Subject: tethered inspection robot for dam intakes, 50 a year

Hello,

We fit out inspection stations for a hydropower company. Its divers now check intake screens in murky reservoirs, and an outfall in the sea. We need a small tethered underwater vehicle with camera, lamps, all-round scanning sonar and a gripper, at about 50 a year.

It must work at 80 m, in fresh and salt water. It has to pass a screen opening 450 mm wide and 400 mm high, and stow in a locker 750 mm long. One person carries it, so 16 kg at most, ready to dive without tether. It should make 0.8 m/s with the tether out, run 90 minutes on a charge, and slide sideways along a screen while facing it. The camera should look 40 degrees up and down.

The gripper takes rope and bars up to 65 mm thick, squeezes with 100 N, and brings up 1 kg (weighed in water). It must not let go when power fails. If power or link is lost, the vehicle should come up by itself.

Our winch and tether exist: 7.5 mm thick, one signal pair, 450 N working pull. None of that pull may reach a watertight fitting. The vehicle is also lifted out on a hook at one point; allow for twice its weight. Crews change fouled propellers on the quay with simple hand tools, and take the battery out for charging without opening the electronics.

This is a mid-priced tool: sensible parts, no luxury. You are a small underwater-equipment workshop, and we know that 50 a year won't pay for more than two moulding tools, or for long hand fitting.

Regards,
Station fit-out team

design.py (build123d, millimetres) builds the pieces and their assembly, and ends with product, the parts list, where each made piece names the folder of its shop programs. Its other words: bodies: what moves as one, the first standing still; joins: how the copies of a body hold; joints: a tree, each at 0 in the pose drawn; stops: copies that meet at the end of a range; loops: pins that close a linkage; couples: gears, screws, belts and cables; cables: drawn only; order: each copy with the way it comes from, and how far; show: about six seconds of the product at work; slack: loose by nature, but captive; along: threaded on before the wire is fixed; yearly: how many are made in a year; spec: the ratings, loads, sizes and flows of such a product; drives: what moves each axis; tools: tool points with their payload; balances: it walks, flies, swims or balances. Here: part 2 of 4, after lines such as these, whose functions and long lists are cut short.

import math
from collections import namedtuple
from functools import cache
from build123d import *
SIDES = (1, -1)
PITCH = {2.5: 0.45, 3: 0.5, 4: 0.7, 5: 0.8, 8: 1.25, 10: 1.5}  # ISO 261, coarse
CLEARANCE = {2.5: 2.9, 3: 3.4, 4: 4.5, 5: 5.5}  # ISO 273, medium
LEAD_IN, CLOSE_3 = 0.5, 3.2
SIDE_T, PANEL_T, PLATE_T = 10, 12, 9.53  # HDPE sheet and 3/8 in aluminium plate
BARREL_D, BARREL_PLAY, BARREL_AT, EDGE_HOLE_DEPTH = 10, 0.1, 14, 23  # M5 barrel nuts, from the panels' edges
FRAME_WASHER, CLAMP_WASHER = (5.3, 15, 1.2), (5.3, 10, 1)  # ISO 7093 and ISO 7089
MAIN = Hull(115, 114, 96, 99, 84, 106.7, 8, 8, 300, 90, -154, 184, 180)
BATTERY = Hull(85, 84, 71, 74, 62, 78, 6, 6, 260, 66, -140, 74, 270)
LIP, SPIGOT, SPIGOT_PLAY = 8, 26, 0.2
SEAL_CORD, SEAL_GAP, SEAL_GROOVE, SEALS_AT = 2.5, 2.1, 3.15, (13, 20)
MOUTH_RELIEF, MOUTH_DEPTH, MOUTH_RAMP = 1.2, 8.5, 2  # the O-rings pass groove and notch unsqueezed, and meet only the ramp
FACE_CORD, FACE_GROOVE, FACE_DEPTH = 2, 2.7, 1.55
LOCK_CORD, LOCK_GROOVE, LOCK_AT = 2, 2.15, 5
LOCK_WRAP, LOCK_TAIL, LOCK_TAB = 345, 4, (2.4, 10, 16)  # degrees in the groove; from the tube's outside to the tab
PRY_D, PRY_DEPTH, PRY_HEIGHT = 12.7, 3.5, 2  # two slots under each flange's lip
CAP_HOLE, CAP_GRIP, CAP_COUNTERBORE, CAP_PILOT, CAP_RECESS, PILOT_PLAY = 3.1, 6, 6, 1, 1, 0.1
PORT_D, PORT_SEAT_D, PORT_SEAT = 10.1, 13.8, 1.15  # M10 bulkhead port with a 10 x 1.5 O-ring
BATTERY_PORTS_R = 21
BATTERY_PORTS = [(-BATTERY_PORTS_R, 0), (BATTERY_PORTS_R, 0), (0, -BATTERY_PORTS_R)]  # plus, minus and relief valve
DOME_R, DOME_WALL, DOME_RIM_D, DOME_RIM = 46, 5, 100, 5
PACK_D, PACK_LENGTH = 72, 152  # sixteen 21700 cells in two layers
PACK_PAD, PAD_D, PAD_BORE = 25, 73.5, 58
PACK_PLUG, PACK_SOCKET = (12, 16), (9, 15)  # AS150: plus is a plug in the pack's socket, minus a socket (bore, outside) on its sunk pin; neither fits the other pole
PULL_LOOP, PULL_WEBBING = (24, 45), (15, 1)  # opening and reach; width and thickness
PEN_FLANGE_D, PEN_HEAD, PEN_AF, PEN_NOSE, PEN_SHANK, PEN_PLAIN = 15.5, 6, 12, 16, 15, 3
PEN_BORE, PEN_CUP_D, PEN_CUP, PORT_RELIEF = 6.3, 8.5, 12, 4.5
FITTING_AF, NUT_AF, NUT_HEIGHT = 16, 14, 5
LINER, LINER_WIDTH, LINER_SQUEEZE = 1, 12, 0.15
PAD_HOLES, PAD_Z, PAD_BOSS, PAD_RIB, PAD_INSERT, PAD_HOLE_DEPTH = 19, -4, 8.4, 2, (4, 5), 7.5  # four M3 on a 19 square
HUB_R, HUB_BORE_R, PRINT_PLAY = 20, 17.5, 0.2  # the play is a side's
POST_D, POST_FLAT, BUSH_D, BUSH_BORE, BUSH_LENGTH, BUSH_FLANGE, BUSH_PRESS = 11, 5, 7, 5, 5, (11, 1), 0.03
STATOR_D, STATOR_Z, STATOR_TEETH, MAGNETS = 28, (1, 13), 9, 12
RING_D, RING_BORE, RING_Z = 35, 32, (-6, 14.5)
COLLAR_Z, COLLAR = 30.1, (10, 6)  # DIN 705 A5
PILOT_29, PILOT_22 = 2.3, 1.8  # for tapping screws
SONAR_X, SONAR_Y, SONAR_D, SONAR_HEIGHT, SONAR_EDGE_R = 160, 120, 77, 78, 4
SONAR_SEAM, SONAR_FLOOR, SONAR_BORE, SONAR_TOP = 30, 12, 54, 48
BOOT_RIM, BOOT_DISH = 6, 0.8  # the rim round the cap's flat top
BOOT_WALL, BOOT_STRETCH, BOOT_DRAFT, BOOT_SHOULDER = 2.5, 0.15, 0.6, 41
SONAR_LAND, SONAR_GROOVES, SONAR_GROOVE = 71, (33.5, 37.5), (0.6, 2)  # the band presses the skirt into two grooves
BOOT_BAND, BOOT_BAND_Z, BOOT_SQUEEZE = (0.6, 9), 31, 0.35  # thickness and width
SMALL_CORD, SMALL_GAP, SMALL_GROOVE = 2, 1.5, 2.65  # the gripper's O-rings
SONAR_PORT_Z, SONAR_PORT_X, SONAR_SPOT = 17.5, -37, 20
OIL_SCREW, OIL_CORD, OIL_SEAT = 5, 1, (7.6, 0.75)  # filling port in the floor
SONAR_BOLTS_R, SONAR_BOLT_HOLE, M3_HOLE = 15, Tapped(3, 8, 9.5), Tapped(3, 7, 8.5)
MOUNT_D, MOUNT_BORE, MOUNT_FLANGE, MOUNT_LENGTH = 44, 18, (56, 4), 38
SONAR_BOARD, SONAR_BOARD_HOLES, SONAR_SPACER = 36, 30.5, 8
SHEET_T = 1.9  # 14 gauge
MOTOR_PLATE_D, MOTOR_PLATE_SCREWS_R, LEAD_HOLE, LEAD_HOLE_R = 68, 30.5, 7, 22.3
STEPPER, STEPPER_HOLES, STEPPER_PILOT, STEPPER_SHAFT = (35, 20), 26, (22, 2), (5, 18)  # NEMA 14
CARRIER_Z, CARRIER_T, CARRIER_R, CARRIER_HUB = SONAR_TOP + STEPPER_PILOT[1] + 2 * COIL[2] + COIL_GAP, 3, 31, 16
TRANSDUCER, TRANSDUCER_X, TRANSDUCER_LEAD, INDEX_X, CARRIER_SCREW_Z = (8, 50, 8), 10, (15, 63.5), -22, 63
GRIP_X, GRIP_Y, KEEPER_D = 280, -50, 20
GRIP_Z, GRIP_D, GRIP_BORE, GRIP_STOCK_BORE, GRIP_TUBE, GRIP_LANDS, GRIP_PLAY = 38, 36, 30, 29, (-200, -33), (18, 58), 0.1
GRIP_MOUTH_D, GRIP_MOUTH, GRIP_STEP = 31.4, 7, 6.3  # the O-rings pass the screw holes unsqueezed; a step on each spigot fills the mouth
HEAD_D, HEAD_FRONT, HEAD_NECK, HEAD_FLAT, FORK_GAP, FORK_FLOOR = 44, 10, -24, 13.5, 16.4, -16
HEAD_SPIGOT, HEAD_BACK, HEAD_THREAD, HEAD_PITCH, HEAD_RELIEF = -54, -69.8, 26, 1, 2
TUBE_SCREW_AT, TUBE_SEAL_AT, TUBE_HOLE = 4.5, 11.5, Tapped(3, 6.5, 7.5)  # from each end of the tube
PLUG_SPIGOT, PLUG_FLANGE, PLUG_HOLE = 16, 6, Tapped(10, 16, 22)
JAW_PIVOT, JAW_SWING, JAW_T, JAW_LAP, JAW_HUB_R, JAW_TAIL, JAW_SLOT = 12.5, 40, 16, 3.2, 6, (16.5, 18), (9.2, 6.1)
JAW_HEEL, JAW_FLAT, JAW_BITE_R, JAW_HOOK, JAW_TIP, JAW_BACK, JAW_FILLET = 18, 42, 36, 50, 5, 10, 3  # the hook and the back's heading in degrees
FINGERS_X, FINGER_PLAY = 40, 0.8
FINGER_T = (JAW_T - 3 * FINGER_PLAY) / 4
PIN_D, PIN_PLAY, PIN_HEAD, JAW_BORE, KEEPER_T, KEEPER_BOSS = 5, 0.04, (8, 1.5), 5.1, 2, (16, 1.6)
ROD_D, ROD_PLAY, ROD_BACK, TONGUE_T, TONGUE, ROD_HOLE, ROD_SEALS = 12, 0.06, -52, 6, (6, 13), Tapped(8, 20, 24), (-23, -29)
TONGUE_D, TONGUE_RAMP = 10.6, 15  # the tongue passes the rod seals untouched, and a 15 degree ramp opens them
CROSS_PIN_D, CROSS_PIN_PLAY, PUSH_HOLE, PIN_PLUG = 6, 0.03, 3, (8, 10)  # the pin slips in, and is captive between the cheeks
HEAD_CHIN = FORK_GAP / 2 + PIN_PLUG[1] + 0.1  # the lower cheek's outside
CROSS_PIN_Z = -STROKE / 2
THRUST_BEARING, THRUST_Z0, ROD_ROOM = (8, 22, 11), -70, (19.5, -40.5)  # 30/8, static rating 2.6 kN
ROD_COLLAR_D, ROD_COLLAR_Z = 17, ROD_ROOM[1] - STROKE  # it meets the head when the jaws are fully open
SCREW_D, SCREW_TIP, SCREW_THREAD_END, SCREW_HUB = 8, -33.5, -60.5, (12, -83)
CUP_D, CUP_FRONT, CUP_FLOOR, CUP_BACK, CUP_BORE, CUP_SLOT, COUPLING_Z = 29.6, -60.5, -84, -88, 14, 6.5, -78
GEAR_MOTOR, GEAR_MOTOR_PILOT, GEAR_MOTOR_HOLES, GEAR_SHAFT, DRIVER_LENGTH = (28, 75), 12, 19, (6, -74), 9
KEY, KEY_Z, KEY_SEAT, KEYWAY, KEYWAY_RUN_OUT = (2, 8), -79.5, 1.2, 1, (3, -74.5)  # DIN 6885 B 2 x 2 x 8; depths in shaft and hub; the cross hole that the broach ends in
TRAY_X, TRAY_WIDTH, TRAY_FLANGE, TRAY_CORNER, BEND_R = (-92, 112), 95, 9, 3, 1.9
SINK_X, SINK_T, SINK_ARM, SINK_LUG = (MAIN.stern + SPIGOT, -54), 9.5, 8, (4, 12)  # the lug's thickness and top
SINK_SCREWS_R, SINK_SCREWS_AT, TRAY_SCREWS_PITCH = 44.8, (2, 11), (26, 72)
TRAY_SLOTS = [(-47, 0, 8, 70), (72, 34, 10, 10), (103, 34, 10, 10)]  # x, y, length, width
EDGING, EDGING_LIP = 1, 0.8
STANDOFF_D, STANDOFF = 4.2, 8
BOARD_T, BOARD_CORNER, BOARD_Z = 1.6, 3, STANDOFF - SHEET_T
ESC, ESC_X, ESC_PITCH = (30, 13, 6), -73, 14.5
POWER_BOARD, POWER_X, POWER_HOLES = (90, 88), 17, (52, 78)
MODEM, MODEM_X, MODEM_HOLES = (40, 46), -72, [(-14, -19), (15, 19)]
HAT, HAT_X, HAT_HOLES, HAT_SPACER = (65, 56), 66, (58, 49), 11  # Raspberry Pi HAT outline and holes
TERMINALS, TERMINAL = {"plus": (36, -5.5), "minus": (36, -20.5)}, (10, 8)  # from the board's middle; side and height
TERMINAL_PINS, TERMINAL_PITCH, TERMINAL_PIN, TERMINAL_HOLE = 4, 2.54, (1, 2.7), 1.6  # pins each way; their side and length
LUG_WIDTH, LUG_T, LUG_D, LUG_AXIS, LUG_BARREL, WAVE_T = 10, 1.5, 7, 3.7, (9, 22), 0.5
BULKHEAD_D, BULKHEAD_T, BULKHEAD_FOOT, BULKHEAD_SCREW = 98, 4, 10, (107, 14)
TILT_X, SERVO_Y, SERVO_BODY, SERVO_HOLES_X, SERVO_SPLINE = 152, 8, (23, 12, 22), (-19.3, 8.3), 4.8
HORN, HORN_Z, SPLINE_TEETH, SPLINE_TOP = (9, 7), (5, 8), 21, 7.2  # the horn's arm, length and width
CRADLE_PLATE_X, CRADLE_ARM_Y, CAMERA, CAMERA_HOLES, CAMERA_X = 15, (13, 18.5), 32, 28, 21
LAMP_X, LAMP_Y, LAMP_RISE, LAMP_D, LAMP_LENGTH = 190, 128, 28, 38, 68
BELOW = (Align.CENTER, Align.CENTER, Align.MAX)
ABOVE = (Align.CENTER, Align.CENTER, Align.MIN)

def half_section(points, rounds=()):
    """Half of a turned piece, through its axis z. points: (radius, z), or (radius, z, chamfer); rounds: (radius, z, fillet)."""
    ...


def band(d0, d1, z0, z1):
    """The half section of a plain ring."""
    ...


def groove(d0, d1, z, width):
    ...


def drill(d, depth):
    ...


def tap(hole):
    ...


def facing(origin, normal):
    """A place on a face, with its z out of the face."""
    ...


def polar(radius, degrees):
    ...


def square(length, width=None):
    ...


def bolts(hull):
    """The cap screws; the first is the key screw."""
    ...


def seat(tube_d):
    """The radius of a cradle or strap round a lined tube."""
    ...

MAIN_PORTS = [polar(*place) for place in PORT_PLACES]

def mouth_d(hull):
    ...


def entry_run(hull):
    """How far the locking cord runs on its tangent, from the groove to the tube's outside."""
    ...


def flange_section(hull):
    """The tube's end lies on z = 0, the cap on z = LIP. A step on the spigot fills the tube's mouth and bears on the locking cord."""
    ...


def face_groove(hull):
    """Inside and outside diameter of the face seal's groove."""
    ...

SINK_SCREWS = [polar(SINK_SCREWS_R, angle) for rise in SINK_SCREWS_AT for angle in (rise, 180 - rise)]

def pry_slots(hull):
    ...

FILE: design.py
def flange(hull, sink_screws=()):
    with BuildPart() as part:
        revolve(flange_section(hull), Axis.Z)
        for z in SEALS_AT:
            groove(hull.bore - 2 * SEAL_GAP, hull.bore, -z, SEAL_GROOVE)
        groove(hull.bore - SPIGOT_PLAY, mouth_d(hull), -LOCK_AT / 2, LOCK_AT)  # room for the key screw and its tap
        groove(mouth_d(hull) - LOCK_GROOVE, mouth_d(hull), -LOCK_AT, LOCK_GROOVE)
        groove(*face_groove(hull), LIP, 2 * FACE_DEPTH)
        with Locations([(*p, LIP) for p in bolts(hull)]):
            drill(3, LIP)
        with Locations([(*p, PRY_HEIGHT) for p in pry_slots(hull)]):
            drill(PRY_D, PRY_HEIGHT)
        for p in sink_screws:
            with Locations(facing((*p, -SPIGOT), (0, 0, -1))):
                tap(M3_HOLE)
    return part.part


@cache
def make_main_flange():
    return flange(MAIN, SINK_SCREWS)


@cache
def make_battery_flange():
    return flange(BATTERY)


def cap_section(hull):
    pilot = (hull.way - PILOT_PLAY) / 2
    return half_section([(0, -CAP_PILOT), (pilot, -CAP_PILOT, 0.3), (pilot, 0), (hull.d / 2, 0, 0.3), (hull.d / 2, hull.cap, LEAD_IN), (0, hull.cap)])


def port_face(hull):
    """Where the penetrators seat, above the cap's joint face."""
    return hull.cap - CAP_RECESS if hull is MAIN else hull.cap


def cap(hull, ports=()):
    with BuildPart() as part:
        revolve(cap_section(hull), Axis.Z)
        with Locations([(*p, hull.cap) for p in bolts(hull)]):
            drill(CAP_HOLE, hull.cap)
            if hull.cap > CAP_GRIP:
                drill(CAP_COUNTERBORE, hull.cap - CAP_GRIP)
        if hull is MAIN:
            with Locations((0, 0, hull.cap)):
                drill(hull.way, CAP_RECESS)
        if ports:
            with Locations([(*p, port_face(hull)) for p in ports]):
                drill(PORT_D, hull.cap + CAP_PILOT)
                drill(PORT_SEAT_D, PORT_SEAT)
    return part.part


@cache
def make_main_cap():
    return cap(MAIN, MAIN_PORTS)


@cache
def make_battery_rear_cap():
    return cap(BATTERY, BATTERY_PORTS)


@cache
def make_battery_front_cap():
    return cap(BATTERY)


def dome_ring_section():
    rim, neck = DOME_RIM_D / 2 + 0.15, DOME_R + 0.6
    return half_section([(rim, 0, 0.3), (MAIN.d / 2, 0, 0.3), (MAIN.d / 2, MAIN.cap, LEAD_IN), (neck, MAIN.cap, LEAD_IN), (neck, DOME_RIM), (rim, DOME_RIM)])


@cache
def make_dome_ring():
    with BuildPart() as part:
        revolve(dome_ring_section(), Axis.Z)
        with Locations([(*p, MAIN.cap) for p in bolts(MAIN)]):
            drill(CAP_HOLE, MAIN.cap)
            drill(CAP_COUNTERBORE, MAIN.cap - CAP_GRIP)
    return part.part


def penetrator_section():
    corner = PEN_AF / math.sqrt(3) + 0.1
    return half_section([(PEN_BORE / 2, -PEN_SHANK), (5, -PEN_SHANK, 1), (5, 0), (PEN_FLANGE_D / 2, 0, 0.2), (PEN_FLANGE_D / 2, PEN_HEAD, 0.3), (corner, PEN_HEAD), (corner, PEN_NOSE, 1.1),
                         (PEN_CUP_D / 2, PEN_NOSE), (PEN_CUP_D / 2, PEN_NOSE - PEN_CUP), (PEN_BORE / 2, PEN_NOSE - PEN_CUP)])


def penetrator_flats():
    with BuildSketch(Plane.XY.offset(PEN_HEAD)) as flats:
        RegularPolygon(PEN_AF / 2, 6, major_radius=False)
    return flats.sketch


@cache
def make_penetrator():
    """M10 x 1.5 bulkhead fitting; the cable's jacket is potted into its cup. A slotted 12 mm socket holds its nose, above the neighbours' round flanges."""
    with BuildPart() as part:
        revolve(penetrator_section(), Axis.Z)
        with BuildSketch(Plane.XY.offset(PEN_HEAD)):
            Circle(PEN_FLANGE_D)
            RegularPolygon(PEN_AF / 2, 6, major_radius=False, mode=Mode.SUBTRACT)
        extrude(amount=PEN_NOSE, mode=Mode.SUBTRACT)
    return part.part


@cache
def make_battery_pad():
    with BuildPart() as part:
        revolve(band(PAD_BORE, PAD_D, 0, PACK_PAD), Axis.Z)
    return part.part


# ---------------------------------------------------------------- tray and camera

POWER_POSTS = [(POWER_X + x, y) for x, y in square(*POWER_HOLES)]
MODEM_POSTS = [(MODEM_X + x, y) for x, y in MODEM_HOLES]
HAT_POSTS = [(HAT_X + x, y) for x, y in square(*HAT_HOLES)]
BULKHEAD_POSTS = [(BULKHEAD_SCREW[0], sy * BULKHEAD_SCREW[1]) for sy in SIDES]
TRAY_SCREWS = [(ESC_X + x, y) for x, y in square(*TRAY_SCREWS_PITCH)]
SINK_Z = -SHEET_T - SINK_T


def sink_plan():
    with BuildSketch(Plane.XY.offset(SINK_Z)) as plan:
        with Locations((SINK_X[0], 0)):
            Rectangle(SINK_X[1] - SINK_X[0], TRAY_WIDTH, align=(Align.MIN, Align.CENTER))
        with Locations((TRAY_X[0], 0)):
            RectangleRounded(TRAY_WIDTH, TRAY_WIDTH - 2 * SINK_ARM, SINK_ARM, align=(Align.MAX, Align.CENTER), mode=Mode.SUBTRACT)
    return plan.sketch


@cache
def make_heat_sink():
    """It carries the tray. Its two arms lead the speed controllers' heat through paste into the rear flange and so to the water, at 2 K/W."""
    with BuildPart() as part:
        extrude(sink_plan(), SINK_T)
        with Locations([(SINK_X[0], sy * (TRAY_WIDTH - SINK_ARM) / 2, SINK_Z) for sy in SIDES]):
            Box(SINK_LUG[0], SINK_ARM, SINK_LUG[1] - SINK_Z, align=(Align.MIN, Align.CENTER, Align.MIN))
        with Locations([facing((SINK_X[0], *p), (-1, 0, 0)) for p in SINK_SCREWS]):
            drill(CLOSE_3, SINK_LUG[0])
        with Locations([(*p, -SHEET_T) for p in TRAY_SCREWS]):
            drill(3, SINK_T)
    return part.part


def tray_openings():
    with BuildSketch() as openings:
        for x, y, length, width in TRAY_SLOTS:
            with Locations((x, y)):
                RectangleRounded(length, width, TRAY_CORNER)
        with Locations(BULKHEAD_POSTS + TRAY_SCREWS):
            Circle(CLEARANCE[3] / 2)
    return openings.sketch


@cache
def make_tray():
    """A channel, whose floor lies on the tube's axis."""
    with BuildPart() as part:
        with BuildSketch(Plane.YZ.offset(TRAY_X[0])) as channel:
            with Locations((0, TRAY_FLANGE)):
                Rectangle(TRAY_WIDTH, TRAY_FLANGE + SHEET_T, align=(Align.CENTER, Align.MAX))
            fillet(channel.vertices().group_by(Axis.Y)[0], BEND_R + SHEET_T)
            RectangleRounded(TRAY_WIDTH - 2 * SHEET_T, 2 * TRAY_FLANGE, BEND_R, align=(Align.CENTER, Align.MIN), mode=Mode.SUBTRACT)
        extrude(amount=TRAY_X[1] - TRAY_X[0])
        fillet(part.edges().filter_by(Axis.Y).group_by(Axis.Z)[-1], TRAY_CORNER)
        extrude(tray_openings(), -SHEET_T, mode=Mode.SUBTRACT)
        with Locations(POWER_POSTS + MODEM_POSTS + HAT_POSTS):
            drill(STANDOFF_D, SHEET_T)
    return part.part


def circuit_board(size, holes, hole_d):
    with BuildPart() as part:
        with BuildSketch():
            RectangleRounded(*size, BOARD_CORNER)
            with Locations(square(*holes)):
                Circle(hole_d / 2, mode=Mode.SUBTRACT)
        extrude(amount=BOARD_T)
    return part.part


@cache
def make_power_board():
    with BuildPart() as part:
        add(circuit_board(POWER_BOARD, POWER_HOLES, 3.2))
        with Locations([(x, -y, BOARD_T) for x, y in TERMINALS.values()]):
            with GridLocations(TERMINAL_PITCH, TERMINAL_PITCH, TERMINAL_PINS, TERMINAL_PINS):
                drill(TERMINAL_HOLE, BOARD_T)
    return part.part


@cache
def make_autopilot_board():
    return circuit_board(HAT, HAT_HOLES, 2.7)


@cache
def make_camera_bulkhead():
    """It centres the tray's free end in the tube, and holds the tilt servo out into the dome."""
    tab_y, arm_r = SERVO_Y - 7, 12.5
    with BuildPart() as part:
        with BuildSketch(Plane.YZ.offset(TRAY_X[1])):
            Circle(BULKHEAD_D / 2)
            with PolarLocations(28, 4, 45):
                Circle(14, mode=Mode.SUBTRACT)
        extrude(amount=BULKHEAD_T)
        with Locations((TRAY_X[1], 0, 0)):
            Box(BULKHEAD_FOOT, 2 * BULKHEAD_SCREW[1] + 8, 9, align=(Align.MAX, Align.CENTER, Align.MIN))
        with BuildSketch(Plane.XZ.offset(-tab_y)):
            with Locations((TRAY_X[1] + 1, 0)):
                Rectangle(TILT_X - TRAY_X[1] - 1, 2 * arm_r, align=(Align.MIN, Align.CENTER))
            with Locations((TILT_X, 0)):
                Circle(arm_r)
            with Locations((TILT_X + sum(SERVO_HOLES_X) / 2, 0)):
                Rectangle(SERVO_BODY[0] + 2 * PRINT_PLAY, SERVO_BODY[1] + 2 * PRINT_PLAY, mode=Mode.SUBTRACT)
            with Locations([(TILT_X + x, 0) for x in SERVO_HOLES_X]):
                Circle(PILOT_22 / 2, mode=Mode.SUBTRACT)
        extrude(amount=6)
        with Locations([facing((*p, 0), (0, 0, -1)) for p in BULKHEAD_POSTS]):
            drill(PILOT_29, 9)
    return part.part


CAMERA_POSTS = [facing((CAMERA_X, y, z), (1, 0, 0)) for y, z in square(CAMERA_HOLES)]


def horn_plan(plane, play=0):
    with BuildSketch(plane) as plan:
        with Locations((HORN[0] / 2, 0)):
            SlotCenterToCenter(HORN[0], HORN[1] + 2 * play)
    return plan.sketch


@cache
def make_camera_cradle():
    """About the tilt axis, its own y; the servo's horn lies in a pocket of its arm."""
    with BuildPart() as part:
        with BuildSketch(Plane.YZ.offset(CRADLE_PLATE_X)):
            RectangleRounded(2 * CRADLE_ARM_Y[1], CAMERA + 2, 3)
        extrude(amount=3)
        with BuildSketch(Plane.XZ.offset(-CRADLE_ARM_Y[1])):
            Circle(6)
            Polygon((0, -6), (CRADLE_PLATE_X, -11), (CRADLE_PLATE_X, 11), (0, 6), align=None)
        extrude(amount=CRADLE_ARM_Y[1] - CRADLE_ARM_Y[0])
        with Locations(CAMERA_POSTS):
            Cylinder(2.6, CAMERA_X - CRADLE_PLATE_X, align=BELOW)
            drill(PILOT_22, CAMERA_X - CRADLE_PLATE_X)
        extrude(horn_plan(Plane.XZ.offset(-CRADLE_ARM_Y[0]), PRINT_PLAY), HORN_Z[0] - HORN_Z[1], mode=Mode.SUBTRACT)
        with Locations(facing((0, CRADLE_ARM_Y[0], 0), (0, -1, 0))):
            drill(CLEARANCE[2.5], CRADLE_ARM_Y[1] - CRADLE_ARM_Y[0])
    return part.part


# ---------------------------------------------------------------- sonar

SONAR_BOLTS = [polar(SONAR_BOLTS_R, 90 * k) for k in range(4)]
MOTOR_PLATE_SCREWS = [polar(MOTOR_PLATE_SCREWS_R, 120 * k) for k in range(3)]
SONAR_BOARD_POSTS = square(SONAR_BOARD_HOLES)[1:3]
SONAR_PORT = Plane((SONAR_PORT_X, 0, SONAR_PORT_Z), x_dir=(0, 1, 0), z_dir=(-1, 0, 0)).location


def sonar_base_section():
    return half_section([(0, 0), (SONAR_D / 2, 0, 1), (SONAR_D / 2, SONAR_SEAM, 0.3), (SONAR_LAND / 2, SONAR_SEAM), (SONAR_LAND / 2, SONAR_TOP, 1),
                         (SONAR_BORE / 2, SONAR_TOP, LEAD_IN), (SONAR_BORE / 2, SONAR_FLOOR), (0, SONAR_FLOOR)])


@cache
def make_sonar_base():
    with BuildPart() as part:
        revolve(sonar_base_section(), Axis.Z)
        for z in SONAR_GROOVES:
            groove(SONAR_LAND - 2 * SONAR_GROOVE[0], SONAR_D, z, SONAR_GROOVE[1])
        with Locations([facing((*p, 0), (0, 0, -1)) for p in SONAR_BOLTS]):
            tap(SONAR_BOLT_HOLE)
        with Locations([(*p, SONAR_TOP) for p in MOTOR_PLATE_SCREWS] + [(*p, SONAR_FLOOR) for p in SONAR_BOARD_POSTS]):
            tap(M3_HOLE)
        with Locations(facing((0, 0, 0), (0, 0, -1))):
            drill(*OIL_SEAT)
            drill(OIL_SCREW, SONAR_FLOOR)
        with Locations(SONAR_PORT):
            Cylinder(SONAR_SPOT / 2, 3, align=ABOVE, mode=Mode.SUBTRACT)
            drill(PORT_SEAT_D, PORT_SEAT)
            drill(PORT_D, PORT_RELIEF)
            drill(10, PEN_SHANK)
    return part.part


BOOT_LEAN = math.tan(math.radians(BOOT_DRAFT))
BOOT_MOUTH_R = SONAR_LAND / 2 - BOOT_STRETCH
BOOT_SKIRT_R = BOOT_MOUTH_R + BOOT_WALL
BOOT_BAND_BORE = 2 * (BOOT_SKIRT_R - BOOT_SQUEEZE)


def sonar_cap_section():
    """Drafted both ways from the shoulder outside, and from the mouth inside."""
    top, dish = SONAR_HEIGHT, SONAR_HEIGHT - BOOT_DISH
    crown = (SONAR_D / 2 - BOOT_LEAN * (top - BOOT_SHOULDER), top)
    corner, rim = (BOOT_MOUTH_R - BOOT_LEAN * (top - BOOT_WALL - SONAR_SEAM), top - BOOT_WALL), SONAR_D / 2 - BOOT_RIM
    return half_section([(BOOT_MOUTH_R, SONAR_SEAM, LEAD_IN), (BOOT_SKIRT_R, SONAR_SEAM), (BOOT_SKIRT_R + BOOT_LEAN * (BOOT_SHOULDER - SONAR_SEAM), BOOT_SHOULDER), (SONAR_D / 2, BOOT_SHOULDER), crown,
                         (rim, top), (rim - BOOT_DISH, dish), (0, dish), (0, dish - BOOT_WALL), (rim, dish - BOOT_WALL), (rim + BOOT_DISH, corner[1]), corner], rounds=[(*crown, SONAR_EDGE_R), (*corner, 1)])


@cache
def make_sonar_cap():
    """The acoustic window: a boot of soft polyurethane, in which sound is about as fast as in water. It is filled with oil from below, upside down and with no air left;
    its top flexes by 3 mm for the oil's expansion, and passes the sea's pressure on to the oil."""
    with BuildPart() as part:
        revolve(sonar_cap_section(), Axis.Z)
    return part.part


def sonar_mount_section():
    foot, (flange_d, flange_t) = -MOUNT_LENGTH, MOUNT_FLANGE
    return half_section([(MOUNT_BORE / 2, foot), (flange_d / 2, foot, LEAD_IN), (flange_d / 2, foot + flange_t, 0.3), (MOUNT_D / 2, foot + flange_t), (MOUNT_D / 2, 0, 1), (MOUNT_BORE / 2, 0)])


@cache
def make_sonar_mount():
    """It is bonded into the float, so that the sonar keeps its heading; the oil screw is reached through its bore."""
    with BuildPart() as part:
        revolve(sonar_mount_section(), Axis.Z)
        with Locations(SONAR_BOLTS):
            drill(CLEARANCE[3], MOUNT_LENGTH)
    return part.part


def motor_plate_plan():
    with BuildSketch() as plan:
        Circle(MOTOR_PLATE_D / 2)
        Circle(STEPPER_PILOT[0] / 2 + 0.15, mode=Mode.SUBTRACT)
        with Locations(square(STEPPER_HOLES) + MOTOR_PLATE_SCREWS):
            Circle(CLEARANCE[3] / 2, mode=Mode.SUBTRACT)
        with PolarLocations(LEAD_HOLE_R, 2, 90):
            Circle(LEAD_HOLE / 2, mode=Mode.SUBTRACT)
    return plan.sketch


@cache
def make_motor_plate():
    with BuildPart() as part:
        extrude(motor_plate_plan(), SHEET_T)
    return part.part


@cache
def make_transducer_carrier():
    """It slides on the motor's shaft until the coils' gap is right, and is set there by its screw."""
    hub_top, shaft_d = SONAR_TOP + STEPPER_SHAFT[1] + 2, STEPPER_SHAFT[0]
    with BuildPart() as part:
        with BuildSketch(Plane.XY.offset(CARRIER_Z)):
            Circle(CARRIER_R)
            with Locations((TRANSDUCER_X + TRANSDUCER[0], 0)):
                Rectangle(TRANSDUCER_X + TRANSDUCER[0] - INDEX_X + 4, TRANSDUCER[1], align=(Align.MAX, Align.CENTER), mode=Mode.INTERSECT)
        extrude(amount=CARRIER_T)
        with Locations((TRANSDUCER_X, 0, CARRIER_Z + CARRIER_T)):
            Box(3.5, *TRANSDUCER[1:], align=(Align.MAX, Align.CENTER, Align.MIN))
        revolve(band(0, CARRIER_HUB, CARRIER_Z, hub_top), Axis.Z)
        with BuildSketch(Plane.XY.offset(CARRIER_Z)):
            Circle(shaft_d / 2 + PRINT_PLAY)
            with Locations((0.5 - PRINT_PLAY - shaft_d / 2, 0)):
                Rectangle(1, shaft_d, align=(Align.MAX, Align.CENTER), mode=Mode.SUBTRACT)
        extrude(amount=hub_top - CARRIER_Z, mode=Mode.SUBTRACT)
        with Locations(facing((-CARRIER_HUB / 2, 0, CARRIER_SCREW_Z), (-1, 0, 0))):
            drill(PAD_INSERT[0], CARRIER_HUB / 2)
        with Locations(facing((INDEX_X, 0, CARRIER_Z), (0, 0, -1))):
            drill(3.2, 2)
        with Locations((0, TRANSDUCER_LEAD[0], CARRIER_Z + CARRIER_T), facing((TRANSDUCER_X, *TRANSDUCER_LEAD), (1, 0, 0))):
            drill(5, 3.5)
    return part.part


# ---------------------------------------------------------------- gripper

def tube_screws(z, r):
    return [facing((sx * r, 0, z), (sx, 0, 0)) for sx in SIDES]


HEAD_SCREW_Z, PLUG_SCREW_Z = GRIP_TUBE[1] - TUBE_SCREW_AT, GRIP_TUBE[0] + TUBE_SCREW_AT
HEAD_SEAL_Z, PLUG_SEAL_Z = GRIP_TUBE[1] - TUBE_SEAL_AT, GRIP_TUBE[0] + TUBE_SEAL_AT
HEAD_RELIEF_D = (HEAD_THREAD - 1.4 * HEAD_PITCH, HEAD_THREAD + 0.4)
GRIP_SPIGOT_R, GRIP_STEP_R = (GRIP_BORE - GRIP_PLAY) / 2, (GRIP_MOUTH_D - GRIP_PLAY) / 2
THRUST_Z1 = THRUST_Z0 + THRUST_BEARING[2]


def gripper_tube_section():
    (back, front), mouth, bore, stock, land = GRIP_TUBE, GRIP_MOUTH_D / 2, GRIP_BORE / 2, GRIP_STOCK_BORE / 2, GRIP_MOUTH + MOUTH_RAMP
    return half_section([(mouth, back, LEAD_IN), (GRIP_D / 2, back, 0.3), (GRIP_D / 2, front, 0.3), (mouth, front, LEAD_IN), (mouth, front - GRIP_MOUTH), (bore, front - land),
                         (bore, front - GRIP_LANDS[1]), (stock, front - GRIP_LANDS[1] - 1), (stock, back + GRIP_LANDS[0] + 1), (bore, back + GRIP_LANDS[0]), (bore, back + land), (mouth, back + GRIP_MOUTH)])


@cache
def make_gripper_tube():
    with BuildPart() as part:
        revolve(gripper_tube_section(), Axis.Z)
        with Locations(tube_screws(HEAD_SCREW_Z, GRIP_D / 2) + tube_screws(PLUG_SCREW_Z, GRIP_D / 2)):
            drill(CLOSE_3, 5)
    return part.part


def gripper_plug_section():
    back, front, core = GRIP_TUBE[0] - PLUG_FLANGE, GRIP_TUBE[0] + PLUG_SPIGOT, (10 - PITCH[10]) / 2
    return half_section([(core, back + PORT_RELIEF), (PORT_D / 2, back + PORT_RELIEF), (PORT_D / 2, back + PORT_SEAT), (PORT_SEAT_D / 2, back + PORT_SEAT), (PORT_SEAT_D / 2, back), (GRIP_D / 2, back, 1), (GRIP_D / 2, GRIP_TUBE[0], 0.3),
                         (GRIP_STEP_R, GRIP_TUBE[0]), (GRIP_STEP_R, GRIP_TUBE[0] + GRIP_STEP), (GRIP_SPIGOT_R, GRIP_TUBE[0] + GRIP_MOUTH), (GRIP_SPIGOT_R, front, 1), (core, front)])


@cache
def make_gripper_plug():
    with BuildPart() as part:
        revolve(gripper_plug_section(), Axis.Z)
        groove(GRIP_BORE - 2 * SMALL_GAP, GRIP_BORE, PLUG_SEAL_Z, SMALL_GROOVE)
        with Locations(facing((0, 0, GRIP_TUBE[0] - PLUG_FLANGE), (0, 0, -1))):
            tap(PLUG_HOLE)
        with Locations(tube_screws(PLUG_SCREW_Z, GRIP_MOUTH_D / 2)):
            tap(TUBE_HOLE)
    return part.part


def gripper_head_section():
    seat_r = THRUST_BEARING[1] / 2
    return half_section([(seat_r, HEAD_BACK, 0.3), (HEAD_THREAD / 2, HEAD_BACK, 0.7), (HEAD_THREAD / 2, HEAD_SPIGOT), (GRIP_SPIGOT_R, HEAD_SPIGOT, 1),
                         (GRIP_SPIGOT_R, GRIP_TUBE[1] - GRIP_MOUTH), (GRIP_STEP_R, GRIP_TUBE[1] - GRIP_STEP), (GRIP_STEP_R, GRIP_TUBE[1]),
                         (GRIP_D / 2, GRIP_TUBE[1], 0.3), (GRIP_D / 2, HEAD_NECK - (HEAD_D - GRIP_D) / 2), (HEAD_D / 2, HEAD_NECK), (HEAD_D / 2, HEAD_FRONT, 2), (ROD_D / 2, HEAD_FRONT),
                         (ROD_D / 2, ROD_ROOM[1], LEAD_IN), (ROD_ROOM[0] / 2, ROD_ROOM[1]), (ROD_ROOM[0] / 2, THRUST_Z1), (seat_r, THRUST_Z1)])


@cache
def make_gripper_head():
    with BuildPart() as part:
        revolve(gripper_head_section(), Axis.Z)
        groove(GRIP_BORE - 2 * SMALL_GAP, GRIP_BORE, HEAD_SEAL_Z, SMALL_GROOVE)
        groove(HEAD_RELIEF_D[0], HEAD_THREAD + 1, HEAD_SPIGOT - HEAD_RELIEF / 2, HEAD_RELIEF)
        for z in ROD_SEALS:
            groove(0, ROD_D + 2 * SMALL_GAP, z, SMALL_GROOVE)
        with Locations((0, 0, HEAD_FRONT)):
            Box(2 * HEAD_D, FORK_GAP, HEAD_FRONT - FORK_FLOOR, align=BELOW, mode=Mode.SUBTRACT)
            with Locations((0, HEAD_FLAT + 5), (0, -HEAD_CHIN - 5)):
                Box(HEAD_D, 10, HEAD_FRONT - FORK_FLOOR, align=BELOW, mode=Mode.SUBTRACT)
        with Locations([facing((sx * JAW_PIVOT, HEAD_FLAT, 0), (0, 1, 0)) for sx in SIDES]):
            drill(PIN_D, HEAD_D)
        with Locations(facing((0, HEAD_FLAT, 0), (0, 1, 0))):
            drill(4, HEAD_FLAT)
        # With the jaws shut, the cross pin is pushed out from above, through the lower cheek's hole; in use a screw fills that.
        with Locations(facing((0, HEAD_FLAT, CROSS_PIN_Z), (0, 1, 0))):
            drill(PUSH_HOLE, HEAD_FLAT)
        with Locations(facing((0, -HEAD_CHIN, CROSS_PIN_Z), (0, -1, 0))):
            drill(PIN_PLUG[0], HEAD_CHIN)
        with Locations(tube_screws(HEAD_SCREW_Z, GRIP_MOUTH_D / 2)):
            tap(TUBE_HOLE)
    return part.part


def motor_cup_section():
    minor = (HEAD_THREAD - HEAD_PITCH) / 2
    return half_section([(GEAR_MOTOR_PILOT / 2 + 0.05, CUP_BACK), (CUP_D / 2, CUP_BACK, LEAD_IN), (CUP_D / 2, CUP_FRONT, 0.3), (minor, CUP_FRONT, 0.6), (minor, THRUST_Z0),
                         (CUP_BORE / 2, THRUST_Z0), (CUP_BORE / 2, CUP_FLOOR), (GEAR_MOTOR_PILOT / 2 + 0.05, CUP_FLOOR)])


def cup_slot():
    """Room for the heads of the motor's two screws."""
    with BuildSketch(Plane.XY.offset(CUP_FLOOR)) as slot:
        SlotOverall(HEAD_THREAD - HEAD_PITCH - 0.1, CUP_SLOT)
    return slot.sketch


@cache
def make_motor_cup():
    """Screwed onto the head, it clamps the thrust bearing and carries the gear motor."""
    with BuildPart() as part:
        revolve(motor_cup_section(), Axis.Z)
        revolve(band(0, HEAD_THREAD, THRUST_Z0, CUP_FRONT), Axis.Z, mode=Mode.SUBTRACT)
        groove(0, HEAD_RELIEF_D[1], THRUST_Z0 + HEAD_RELIEF / 2, HEAD_RELIEF)
        extrude(cup_slot(), THRUST_Z0 - CUP_FLOOR, mode=Mode.SUBTRACT)
        with Locations([(sx * GEAR_MOTOR_HOLES / 2, 0, CUP_FLOOR) for sx in SIDES]):
            drill(CLOSE_3, CUP_FLOOR - CUP_BACK)
        with Locations(facing((0, CUP_D / 2, COUPLING_Z), (0, 1, 0))):
            drill(4, CUP_D / 2)
    return part.part


def lead_screw_section():
    return half_section([(0, SCREW_HUB[1]), (SCREW_HUB[0] / 2, SCREW_HUB[1], 0.3), (SCREW_HUB[0] / 2, THRUST_Z0, 0.3), (SCREW_D / 2, THRUST_Z0), (SCREW_D / 2, SCREW_TIP, 0.9), (0, SCREW_TIP)])


COUPLING_DEPTH = GEAR_SHAFT[1] - SCREW_HUB[1] + 0.5


@cache
def make_lead_screw():
    """A thin nut clamps the bearing against its hub, so that the bearing takes the thrust both ways. A key carries the torque; the set screw only takes up the play."""
    with BuildPart() as part:
        revolve(lead_screw_section(), Axis.Z)
        with Locations(facing((0, 0, SCREW_HUB[1]), (0, 0, -1))):
            drill(GEAR_SHAFT[0], COUPLING_DEPTH)
            drill(GEAR_SHAFT[0] - 0.2, COUPLING_DEPTH + 1)
        with Locations(facing((0, SCREW_HUB[0] / 2, COUPLING_Z), (0, 1, 0))):
            drill(3, SCREW_HUB[0] / 2)
        with Locations(facing((SCREW_HUB[0] / 2, 0, KEYWAY_RUN_OUT[1]), (1, 0, 0))):
            drill(KEYWAY_RUN_OUT[0], SCREW_HUB[0] / 2)
        with Locations((0, 0, SCREW_HUB[1])):
            Box(GEAR_SHAFT[0] / 2 + KEYWAY, KEY[0], KEYWAY_RUN_OUT[1] - SCREW_HUB[1], align=(Align.MIN, Align.CENTER, Align.MIN), mode=Mode.SUBTRACT)
    return part.part


ROD_FRONT, TONGUE_ROOT = CROSS_PIN_Z + TONGUE[0], CROSS_PIN_Z - TONGUE[1]

def push_rod_section(stock=0):
    r, collar, tongue = (ROD_D - ROD_PLAY) / 2 + stock, ROD_COLLAR_D / 2, TONGUE_D / 2
    return half_section([(0, ROD_BACK), (collar, ROD_BACK, LEAD_IN), (collar, ROD_COLLAR_Z, 0.3), (r, ROD_COLLAR_Z), (r, TONGUE_ROOT - (r - tongue) / math.tan(math.radians(TONGUE_RAMP))),
                         (tongue, TONGUE_ROOT), (tongue, ROD_FRONT, LEAD_IN), (0, ROD_FRONT)])


@cache
def make_push_rod():
    """It goes into the head from behind. Its collar is the opening stop, and bears the motor's stall of up to 1.9 kN."""
    with BuildPart() as part:
        revolve(push_rod_section(), Axis.Z)
        with Locations((0, 0, ROD_FRONT)):
            with GridLocations(0, TONGUE_T + ROD_D, 1, 2):
                Box(2 * ROD_D, ROD_D, sum(TONGUE), align=BELOW, mode=Mode.SUBTRACT)
        with Locations(facing((0, TONGUE_T / 2, CROSS_PIN_Z), (0, 1, 0))):
            drill(CROSS_PIN_D + CROSS_PIN_PLAY, TONGUE_T)
        with Locations(facing((0, 0, ROD_BACK), (0, 0, -1))):
            tap(ROD_HOLE)
    return part.part


TAIL_ANGLE = -90 - JAW_SWING / 2
FINGER_GAP = FINGER_T + 2 * FINGER_PLAY
FINGER_GAPS_Z = (JAW_T / 2 - FINGER_T, -FINGER_PLAY / 2 - FINGER_T)  # the underside of each finger


def jaw_plan(whole=True):
    """The port jaw, shut, about its pin. Its flat lies on the gripper's axis, and its hook curves on across it. The tail laps past that of the other jaw."""
    shoulder, heel, flat = polar(JAW_HUB_R, 90 + JAW_BACK), (JAW_HEEL, -JAW_PIVOT), (JAW_FLAT, -JAW_PIVOT)
    tip = [Vector(JAW_FLAT, -JAW_PIVOT - JAW_BITE_R) + polar(r, 90 - JAW_HOOK) for r in (JAW_BITE_R + JAW_TIP, JAW_BITE_R)]
    with BuildSketch() as plan:
        with BuildLine():
            TangentArc(shoulder, tip[0], tangent=polar(1, JAW_BACK))
            Line(*tip)
            TangentArc(flat, tip[1], tangent=(1, 0))
            Line(flat, heel)
            TangentArc((0, -JAW_HUB_R), heel, tangent=(1, 0))
            Line((0, -JAW_HUB_R), shoulder)
        make_face()
        fillet(plan.vertices().sort_by_distance(tip[0])[:2], JAW_TIP / 3)
        Circle(JAW_HUB_R)
        if whole:
            Circle(JAW_TAIL[1] / 2)
            with Locations(Rot(0, 0, TAIL_ANGLE)):
                Rectangle(*JAW_TAIL, align=(Align.MIN, Align.CENTER))
            corners = [(Rot(0, 0, TAIL_ANGLE) * Pos(JAW_TAIL[0], side * JAW_TAIL[1] / 2)).position for side in SIDES]
            for corner in (*corners, (7, -JAW_HUB_R, 0), (0, JAW_TAIL[1] / 2, 0)):
                fillet(plan.vertices().sort_by_distance(corner)[0], JAW_FILLET)
            with Locations(Rot(0, 0, TAIL_ANGLE) * Pos(JAW_SLOT[0] + JAW_TAIL[0] / 2, 0)):
                SlotOverall(JAW_TAIL[0], JAW_SLOT[1], mode=Mode.SUBTRACT)
    return plan.sketch


@cache
def make_jaw():
    """Its hook is two fingers, which pass between those of the other jaw: they close on anything from 75 across down to a cord, and can't twist it."""
    with BuildPart() as part:
        extrude(jaw_plan(whole=False), JAW_T / 2, both=True)
        extrude(Pos(0, 0, JAW_LAP) * jaw_plan(), JAW_T / 2 - JAW_LAP, dir=(0, 0, 1))
        with Locations([(FINGERS_X, 0, z) for z in FINGER_GAPS_Z]):
            Box(2 * JAW_BITE_R, 2 * JAW_BITE_R, FINGER_GAP, align=(Align.MIN, Align.CENTER, Align.MAX), mode=Mode.SUBTRACT)
        Hole(JAW_BORE / 2)
    return part.part


def jaw_pin_section(stock=0):
    r = (PIN_D - PIN_PLAY) / 2 + stock
    return half_section([(0, -2 * HEAD_FLAT), (r, -2 * HEAD_FLAT, LEAD_IN + stock), (r, 0), (PIN_HEAD[0] / 2, 0), (PIN_HEAD[0] / 2, PIN_HEAD[1], 0.3), (0, PIN_HEAD[1])])


@cache
def make_jaw_pin():
    with BuildPart() as part:
        revolve(jaw_pin_section(), Axis.Z)
    return part.part


def keeper_section():
    bore, (boss_d, boss) = CLEARANCE[4] / 2, KEEPER_BOSS
    return half_section([(bore, 0), (boss_d / 2, 0), (boss_d / 2, boss), (KEEPER_D / 2, boss), (KEEPER_D / 2, boss + KEEPER_T, LEAD_IN), (bore, boss + KEEPER_T)])


@cache
def make_pin_keeper():
    """Its rim lies over the heads of both jaw pins."""
    with BuildPart() as part:
        revolve(keeper_section(), Axis.Z)
    return part.part


# ---------------------------------------------------------------- bought parts

CAP_HEADS = {2.5: (4.5, 2.5, 2), 3: (5.5, 3, 2.5), 4: (7, 4, 3)}  # ISO 4762: head diameter, height, key
BUTTON_HEADS = {3: (5.7, 1.65, 2), 4: (7.6, 2.2, 2.5), 5: (9.5, 2.75, 3), 8: (14, 4.4, 5)}  # ISO 7380
PAN_HEADS = {2.2: (4.2, 1.8), 2.9: (5.5, 2.4)}  # ISO 7049


def hexagon(across_flats, z0, z1, mode=Mode.ADD):
    with BuildSketch(Plane.XY.offset(z0)) as flats:
        RegularPolygon(across_flats / 2, 6, major_radius=False)
    extrude(flats.sketch, z1 - z0, mode=mode)


@cache
def make_cap_screw(d, length):
    head_d, head, key = CAP_HEADS[d]
    with BuildPart() as part:
        revolve(half_section([(0, -length), (d / 2, -length, 0.12 * d), (d / 2, 0), (head_d / 2, 0), (head_d / 2, head, 0.1 * d), (0, head)]), Axis.Z)
        hexagon(key, 0.45 * head, head, Mode.SUBTRACT)
    return part.part


@cache
def make_button_screw(d, length):
    head_d, head, key = BUTTON_HEADS[d]
    with BuildPart() as part:
        revolve(half_section([(0, -length), (d / 2, -length, 0.12 * d), (d / 2, 0), (head_d / 2, 0), (head_d / 2, 0.15 * head), (0.4 * head_d, 0.62 * head), (0.22 * head_d, head), (0, head)]), Axis.Z)
        hexagon(key, 0.4 * head, head, Mode.SUBTRACT)
    return part.part


@cache
def make_tapping_screw(d, length):
    head_d, head = PAN_HEADS[d]
    with BuildPart() as part:
        revolve(half_section([(0, -length), (0.1 * d, -length), (d / 2, 0.8 * d - length), (d / 2, 0), (head_d / 2, 0), (head_d / 2, head, 0.4 * head), (0, head)]), Axis.Z)
        with Locations((0, 0, head)):
            with PolarLocations(0, 2, angular_range=180):
                Box(d, 0.2 * d, head / 2, align=BELOW, mode=Mode.SUBTRACT)
    return part.part


@cache
def make_set_screw(length):
    with BuildPart() as part:
        revolve(half_section([(0, -length), (1.5, -length, 0.35), (1.5, 0), (0, 0)]), Axis.Z)
        hexagon(1.5, -1.2, 0, Mode.SUBTRACT)
    return part.part


@cache
def make_ring(bore, d, length, z=0):
    """Inserts, standoffs, washers, liners, foam bands and bearing rings."""
    with BuildPart() as part:
        revolve(band(bore, d, z, z + length), Axis.Z)
    return part.part


def make_insert():
    return make_ring(3, *PAD_INSERT, -PAD_INSERT[1])


@cache
def make_edging(length, width):
    """A rubber channel on the edge of a cable slot in the tray."""
    with BuildPart() as part:
        for grow, rise, mode in ((EDGING_LIP, EDGING, Mode.ADD), (2 * EDGING_LIP, 0, Mode.SUBTRACT), (0, 0, Mode.ADD), (-EDGING, EDGING, Mode.SUBTRACT)):
            with BuildSketch(Plane.XY.offset(rise)):
                RectangleRounded(length + 2 * grow, width + 2 * grow, TRAY_CORNER + grow)
            extrude(amount=-SHEET_T - 2 * rise, mode=mode)
    return part.part


@cache
def make_grommet(d):
    with BuildPart() as part:
        revolve(band(d - 2 * EDGING, d + 2 * EDGING_LIP, -EDGING, SHEET_T + EDGING), Axis.Z)
        groove(d, 2 * d, SHEET_T / 2, SHEET_T)
    return part.part


def make_liner(tube_d):
    return make_ring(tube_d, 2 * (seat(tube_d) + LINER_SQUEEZE), LINER_WIDTH, -LINER_WIDTH / 2)


@cache
def make_o_ring(bore, cord):
    with BuildPart() as part:
        Torus((bore + cord) / 2, cord / 2)
    return part.part


def make_radial_seal(hull):
    return make_o_ring(hull.bore - 2 * SEAL_CORD, SEAL_CORD)


@cache
def make_locking_cord(hull):
    """It is pushed in straight along the entry slot, and is bent no tighter than its groove."""
    r, tail = mouth_d(hull) / 2, entry_run(hull) + LOCK_TAIL
    with BuildPart() as part:
        with BuildLine():
            Line((r, tail + 1), (r, 0))
            CenterArc((0, 0), r, 0, -LOCK_WRAP)
        with BuildSketch(Plane((r, tail + 1, 0), z_dir=(0, 1, 0))):
            Circle(LOCK_CORD / 2)
        sweep()
        with Locations(Location((r, tail, 0), (-90, 0, 0))):
            add(make_block(*LOCK_TAB))
    return part.part


@cache
def make_barrel_nut():
    with BuildPart() as part:
        revolve(half_section([(0, -PANEL_T / 2), ((BARREL_D - BARREL_PLAY) / 2, -PANEL_T / 2, LEAD_IN), ((BARREL_D - BARREL_PLAY) / 2, PANEL_T / 2, LEAD_IN), (0, PANEL_T / 2)]), Axis.Z)
        Cylinder(2.5, BARREL_D, rotation=(90, 0, 0), mode=Mode.SUBTRACT)
        with Locations((0, 0, PANEL_T / 2)):
            Box(1.2, BARREL_D, 1.5, align=BELOW, mode=Mode.SUBTRACT)
    return part.part


@cache
def make_lock_nut():
    """ISO 7040 M5."""
    with BuildPart() as part:
        hexagon(8, 0, 6.2)
        revolve(half_section([(2.5, 0), (4.7, 0, 0.7), (4.7, 4.7, 0.7), (3.75, 4.7), (3.75, 6.2, LEAD_IN), (2.5, 6.2)]), Axis.Z, mode=Mode.INTERSECT)
    return part.part


@cache
def make_bulkhead_nut():
    with BuildPart() as part:
        hexagon(NUT_AF, 0, NUT_HEIGHT)
        Hole(5)
    return part.part


@cache
def make_fitting(knob_d, knob, inner=0):
    """An M10 vent, switch or sensor: hexagon, knob and shank, and what stands out behind the nut."""
    with BuildPart() as part:
        hexagon(FITTING_AF, 0, PEN_HEAD)
        revolve(half_section([(0, -PEN_SHANK - inner), (5, -PEN_SHANK - inner, 1), (5, PEN_HEAD), (knob_d / 2, PEN_HEAD), (knob_d / 2, knob, 1.5), (0, knob)]), Axis.Z)
        with Locations((0, 0, knob)):
            with PolarLocations(knob_d / 2 + 0.8, 8):
                drill(3.4, knob - PEN_HEAD)
    return part.part


@cache
def make_spacer(d, length, stud):
    """A hexagonal male-female spacer."""
    with BuildPart() as part:
        hexagon(d + 2, 0, length)
        Cylinder(d / 2, stud, align=BELOW)
        with Locations((0, 0, length)):
            drill(d, min(length - 0.5, 6))
    return part.part


@cache
def make_dome():
    with BuildPart() as part:
        with BuildSketch(Plane.XZ):
            with Locations((0, DOME_RIM)):
                Circle(DOME_R)
                Circle(DOME_R - DOME_WALL, mode=Mode.SUBTRACT)
                Rectangle(DOME_R, DOME_R, align=Align.MIN, mode=Mode.INTERSECT)
        revolve(axis=Axis.Z)
        revolve(band(2 * (DOME_R - DOME_WALL), DOME_RIM_D, 0, DOME_RIM), Axis.Z)
    return part.part


@cache
def make_block(length, width, height):
    """Speed controller, leak probe, Hall switch, transducer and pull tab"""
    with BuildPart() as part:
        Box(length, width, height, align=ABOVE)
        fillet(part.edges().filter_by(Axis.Z), min(length, width) / 8)
    return part.part


@cache
def make_disc(d, height):
    with BuildPart() as part:
        revolve(half_section([(0, 0), (d / 2, 0, height / 100 + 0.1), (d / 2, height, height / 100 + 0.1), (0, height)]), Axis.Z)
    return part.part


@cache
def make_battery():
    """The webbing of its pull loop passes round the cells, under the sleeve."""
    (opening, reach), (width, thickness) = PULL_LOOP, PULL_WEBBING
    with BuildPart() as part:
        with BuildSketch(Plane.YZ):
            SlotOverall(2 * (reach + thickness), opening + 2 * thickness, rotation=90)
            SlotOverall(2 * reach, opening, rotation=90, mode=Mode.SUBTRACT)
        extrude(amount=width / 2, both=True)
        add(make_disc(PACK_D, PACK_LENGTH))
        with Locations(under(BATTERY_PORTS_R, 0, 0)):
            drill(PACK_PLUG[0], PACK_PLUG[1] / 2)
        with Locations(under(-BATTERY_PORTS_R, 0, 0)):
            drill(PACK_SOCKET[1], PACK_PLUG[1] / 2)
            Cylinder(PACK_SOCKET[0] / 2, PACK_PLUG[1] / 2, align=BELOW)
    return part.part


@cache
def make_battery_socket():
    with BuildPart() as part:
        add(make_disc(PACK_SOCKET[1], PACK_PLUG[1]))
        with Locations((0, 0, PACK_PLUG[1])):
            drill(PACK_SOCKET[0], PACK_PLUG[1] / 2)
    return part.part


@cache
def make_terminal():
    with BuildPart() as part:
        Box(TERMINAL[0], *TERMINAL, align=ABOVE)
        with GridLocations(TERMINAL_PITCH, TERMINAL_PITCH, TERMINAL_PINS, TERMINAL_PINS):
            Box(TERMINAL_PIN[0], *TERMINAL_PIN, align=BELOW)
        with Locations((0, 0, TERMINAL[1])):
            drill(5, TERMINAL[1] - 1)
    return part.part


@cache
def make_cable_lug():
    """A tubular lug about its screw, with the barrel toward -x; the lead's core fills the barrel."""
    with BuildPart() as part:
        with BuildSketch():
            Circle(LUG_WIDTH / 2)
            Rectangle(LUG_BARREL[0] + 2, LUG_WIDTH, align=(Align.MAX, Align.CENTER))
            Circle(CLAMP_WASHER[0] / 2, mode=Mode.SUBTRACT)
        extrude(amount=LUG_T)
        with BuildSketch(Plane.YZ.offset(-LUG_BARREL[1])):
            with Locations((0, LUG_AXIS)):
                Circle(LUG_D / 2)
        extrude(amount=LUG_BARREL[1] - LUG_BARREL[0])
    return part.part


@cache
def make_stator():
    r, (z0, z1) = STATOR_D / 2, STATOR_Z
    with BuildPart() as part:
        with BuildSketch(Plane.XY.offset(z0)):
            Circle(r)
            Circle(r - 1.2, mode=Mode.SUBTRACT)
            with PolarLocations(r, STATOR_TEETH, 180 / STATOR_TEETH):
                Rectangle(4, 2, mode=Mode.SUBTRACT)
            Circle(7.5)
            with PolarLocations(10, STATOR_TEETH):
                Rectangle(6.5, 2.6)
            Circle(POST_D / 2, mode=Mode.SUBTRACT)
            with Locations((POST_FLAT + 0.15, 0)):
                Rectangle(1, 6, align=(Align.MIN, Align.CENTER))
        extrude(amount=z1 - z0)
        with Locations((0, 0, (z0 + z1) / 2)):
            with PolarLocations(10.2, STATOR_TEETH):
                Box(4.4, 5.2, z1 - z0 + 5)
    return part.part


@cache
def make_magnet_ring():
    with BuildPart() as part:
        revolve(band(STATOR_D + 0.8, RING_BORE + 1, *STATOR_Z), Axis.Z)
        with PolarLocations(RING_BORE / 2 - 1, MAGNETS):
            Box(4, 1.6, RING_Z[1], align=ABOVE, mode=Mode.SUBTRACT)
        revolve(band(RING_BORE, RING_D, *RING_Z), Axis.Z)
    return part.part


@cache
def make_sleeve_bearing():
    with BuildPart() as part:
        revolve(band(BUSH_BORE, BUSH_D, BUSH_FLANGE[1] - BUSH_LENGTH, 0), Axis.Z)
        revolve(band(BUSH_BORE, BUSH_FLANGE[0], 0, BUSH_FLANGE[1]), Axis.Z)
    return part.part


@cache
def make_collar():
    with BuildPart() as part:
        revolve(band(BUSH_BORE, COLLAR[0], 0, COLLAR[1]), Axis.Z)
        with Locations(facing((COLLAR[0] / 2, 0, COLLAR[1] / 2), (1, 0, 0))):
            drill(3, COLLAR[0] / 2)
    return part.part


def module(size, holes, hole_d, chips, centre=(0, 0)):
    """A bought circuit board with its larger parts: (x, y, length, width, height)."""
    with BuildPart() as part:
        with BuildSketch():
            with Locations(centre):
                RectangleRounded(*size, 2)
            with Locations(holes):
                Circle(hole_d / 2, mode=Mode.SUBTRACT)
        extrude(amount=BOARD_T)
        for x, y, *box in chips:
            with Locations((x, y, BOARD_T)):
                Box(*box, align=ABOVE)
    return part.part


@cache
def make_computer():
    sockets = [(-44, -18, 21, 16, 13.5), (-45, 1, 17, 13, 16), (-45, 19, 17, 13, 16)]
    return module((85, HAT[1]), square(*HAT_HOLES), 2.7, sockets + [(3, 0, 15, 15, 2.5), (-12, 0, 10, 14, 1.2), (0, -24.5, 51, 5, 2.4), (30, -8, 4, 16, 5)], (-10, 0))


@cache
def make_modem():
    return module(MODEM, MODEM_HOLES, 3.2, [(-4, 8, 14, 14, 2), (12, -10, 16, 16, 13), (-16, 8, 8, 11, 10)])


@cache
def make_sonar_board():
    with BuildPart() as part:
        add(module((SONAR_BOARD, SONAR_BOARD), square(SONAR_BOARD_HOLES), 3.2, [(0, 0, 12, 12, 2), (15, 0, 6, 12, 4), (0, 14, 12, 6, 5), (0, -14, 12, 6, 5)]))
        with Locations((-14, 0, 0)):
            Box(6, 12, 5, align=BELOW)
    return part.part


@cache
def make_camera():
    with BuildPart() as part:
        add(module((CAMERA, CAMERA), square(CAMERA_HOLES), 2.4, [(0, 0, 16, 16, 6), (-13.5, 0, 5, 10, 4)]))
        revolve(half_section([(0, BOARD_T), (7, BOARD_T), (7, 18, 1), (5, 18), (0, 17)]), Axis.Z)
    return part.part


@cache
def make_servo():
    middle = sum(SERVO_HOLES_X) / 2
    with BuildPart() as part:
        with Locations((middle, 0, 0)):
            Box(*SERVO_BODY, align=BELOW)
        with Locations((middle, 0, -5)):
            Box(32, SERVO_BODY[1], 2, align=BELOW)
        with Locations([(x, 0, -5) for x in SERVO_HOLES_X]):
            drill(2.4, 2)
        revolve(band(SERVO_SPLINE + 0.1, 11, 0, 4), Axis.Z)
    return part.part


def spline():
    with BuildSketch(Plane.XY.offset(SPLINE_TOP)) as teeth:
        Polygon(*[polar(SERVO_SPLINE / 2 - 0.25 * (k % 2), 180 * k / SPLINE_TEETH) for k in range(2 * SPLINE_TEETH)], align=None)
    return teeth.sketch


@cache
def make_servo_output():
    with BuildPart() as part:
        Cylinder(SERVO_SPLINE / 2, HORN_Z[0] - 1, align=ABOVE)
        extrude(spline(), -SPLINE_TOP)
        with Locations((0, 0, SPLINE_TOP)):
            drill(2.5, 6)
    return part.part


@cache
def make_servo_horn():
    with BuildPart() as part:
        extrude(horn_plan(Plane.XY.offset(HORN_Z[0])), HORN_Z[1] - HORN_Z[0])
        extrude(spline(), -SPLINE_TOP, mode=Mode.SUBTRACT)
        Hole(CLEARANCE[2.5] / 2)
    return part.part


@cache
def make_stepper():
    with BuildPart() as part:
        Box(STEPPER[0], *STEPPER, align=BELOW)
        chamfer(part.edges().filter_by(Axis.Z), 3.5)
        Cylinder(STEPPER_PILOT[0] / 2, STEPPER_PILOT[1], align=ABOVE)
        with Locations(square(STEPPER_HOLES)):
            drill(3, 5)
        with Locations((0, 0, STEPPER_PILOT[1])):
            drill(STEPPER_SHAFT[0] + 0.1, STEPPER[1])
    return part.part


@cache
def make_d_shaft(d, inside, outside, flat):
    """A motor's shaft, with a flat 0.5 deep on -x."""
    with BuildPart() as part:
        revolve(half_section([(0, -inside), (d / 2, -inside), (d / 2, outside, 0.3), (0, outside)]), Axis.Z)
        with Locations((0.5 - d / 2, 0, outside)):
            Box(1, d, flat, align=(Align.MAX, Align.CENTER, Align.MAX), mode=Mode.SUBTRACT)
    return part.part


@cache
def make_key():
    """It lies on the floor of its seat, on +x of the shaft's axis."""
    with BuildPart() as part:
        with Locations((GEAR_SHAFT[0] / 2 - KEY_SEAT, 0, 0)):
            Box(KEY[0], *KEY, align=(Align.MIN, Align.CENTER, Align.CENTER))
    return part.part


@cache
def make_keyed_shaft():
    r, end = GEAR_SHAFT[0] / 2, GEAR_SHAFT[1] - CUP_BACK
    with BuildPart() as part:
        revolve(half_section([(0, -10), (r, -10), (r, end, 0.3), (0, end)]), Axis.Z)
        with Locations((0, 0, KEY_Z - CUP_BACK)):
            add(make_key(), mode=Mode.SUBTRACT)
    return part.part


@cache
def make_gear_motor():
    d, length = GEAR_MOTOR
    with BuildPart() as part:
        revolve(half_section([(0, -length), (d / 2 - 0.3, -length, 1), (d / 2 - 0.3, -33), (d / 2, -33), (d / 2, 0, 0.3), (GEAR_MOTOR_PILOT / 2, 0), (GEAR_MOTOR_PILOT / 2, 2), (0, 2)]), Axis.Z)
        with Locations((0, 0, 2)):
            drill(GEAR_SHAFT[0] + 0.1, 12)
        with PolarLocations(GEAR_MOTOR_HOLES / 2, 2):
            drill(3, 6)
    return part.part


@cache
def make_bearing_outer():
    """The outer ring, with its two shields set back."""
    with BuildPart() as part:
        revolve(band(19.2, THRUST_BEARING[1], 0, THRUST_BEARING[2]), Axis.Z)
        revolve(band(13.1, 19.2, 0.3, THRUST_BEARING[2] - 0.3), Axis.Z)
    return part.part


@cache
def make_thin_nut():
    """ISO 4035 M8."""
    with BuildPart() as part:
        hexagon(13, 0, 4)
        revolve(half_section([(SCREW_D / 2, 0), (7.7, 0, 1.2), (7.7, 4, 1.2), (SCREW_D / 2, 4)]), Axis.Z, mode=Mode.INTERSECT)
    return part.part


@cache
def make_dowel(d, length):
    with BuildPart() as part:
        revolve(half_section([(0, 0), (d / 2, 0, d / 10), (d / 2, length, d / 10), (0, length)]), Axis.Z)
    return part.part


LAMP_GLAND = 8  # the two cable glands, each side of the lamp's axis


@cache
def make_lamp():
    r, front, back = LAMP_D / 2, 30, 30 - LAMP_LENGTH
    with BuildPart() as part:
        revolve(half_section([(0, back), (r - 2, back, 2), (r - 2, -12), (r + 1, -9), (r + 1, 9), (r - 2, 12), (r - 2, 18), (r, 18), (r, front, 1.5), (r - 5, front), (r - 5, front - 3), (0, front - 3)]), Axis.Z)
        with GridLocations(LAMP_D + 4, 0, 2, 1):
            Box(4, LAMP_D, 24, mode=Mode.SUBTRACT)
        with Locations(tube_screws(0, r)):
            drill(4, 8)
        with Locations([(0, sy * LAMP_GLAND, back) for sy in SIDES]):
            Cylinder(5, 8, align=BELOW)
    return part.part


SHACKLE_HALF, SHACKLE_BAR, SHACKLE_REACH = 13.5, 6, 37


@cache
def make_shackle_bow():
    """About its pin, its own z; the bow points to -x."""
    with BuildPart() as part:
        with BuildLine(Plane.XZ):
            Line((0, SHACKLE_HALF), (-SHACKLE_REACH, SHACKLE_HALF))
            ThreePointArc((-SHACKLE_REACH, SHACKLE_HALF), (-SHACKLE_REACH - SHACKLE_HALF, 0), (-SHACKLE_REACH, -SHACKLE_HALF))
            Line((-SHACKLE_REACH, -SHACKLE_HALF), (0, -SHACKLE_HALF))
        with BuildSketch(Plane.YZ):
            with Locations((0, SHACKLE_HALF)):
                Circle(SHACKLE_BAR / 2)
        sweep()
        with Locations([(0, 0, sz * SHACKLE_HALF) for sz in SIDES]):
            Cylinder(6.5, SHACKLE_BAR + 1)
        Hole(SHACKLE_BAR / 2)
    return part.part


@cache
def make_shackle_pin():
    end = SHACKLE_HALF + (SHACKLE_BAR + 1) / 2
    with BuildPart() as part:
        revolve(half_section([(0, -end), (SHACKLE_BAR / 2, -end, LEAD_IN), (SHACKLE_BAR / 2, end), (5, end), (5, end + 2.5), (0, end + 2.5)]), Axis.Z)
        with BuildSketch(Plane.XZ):
            with Locations((0, end + 6.5)):
                Circle(5)
                Circle(1.5, mode=Mode.SUBTRACT)
        extrude(amount=1.8, both=True)
    return part.part
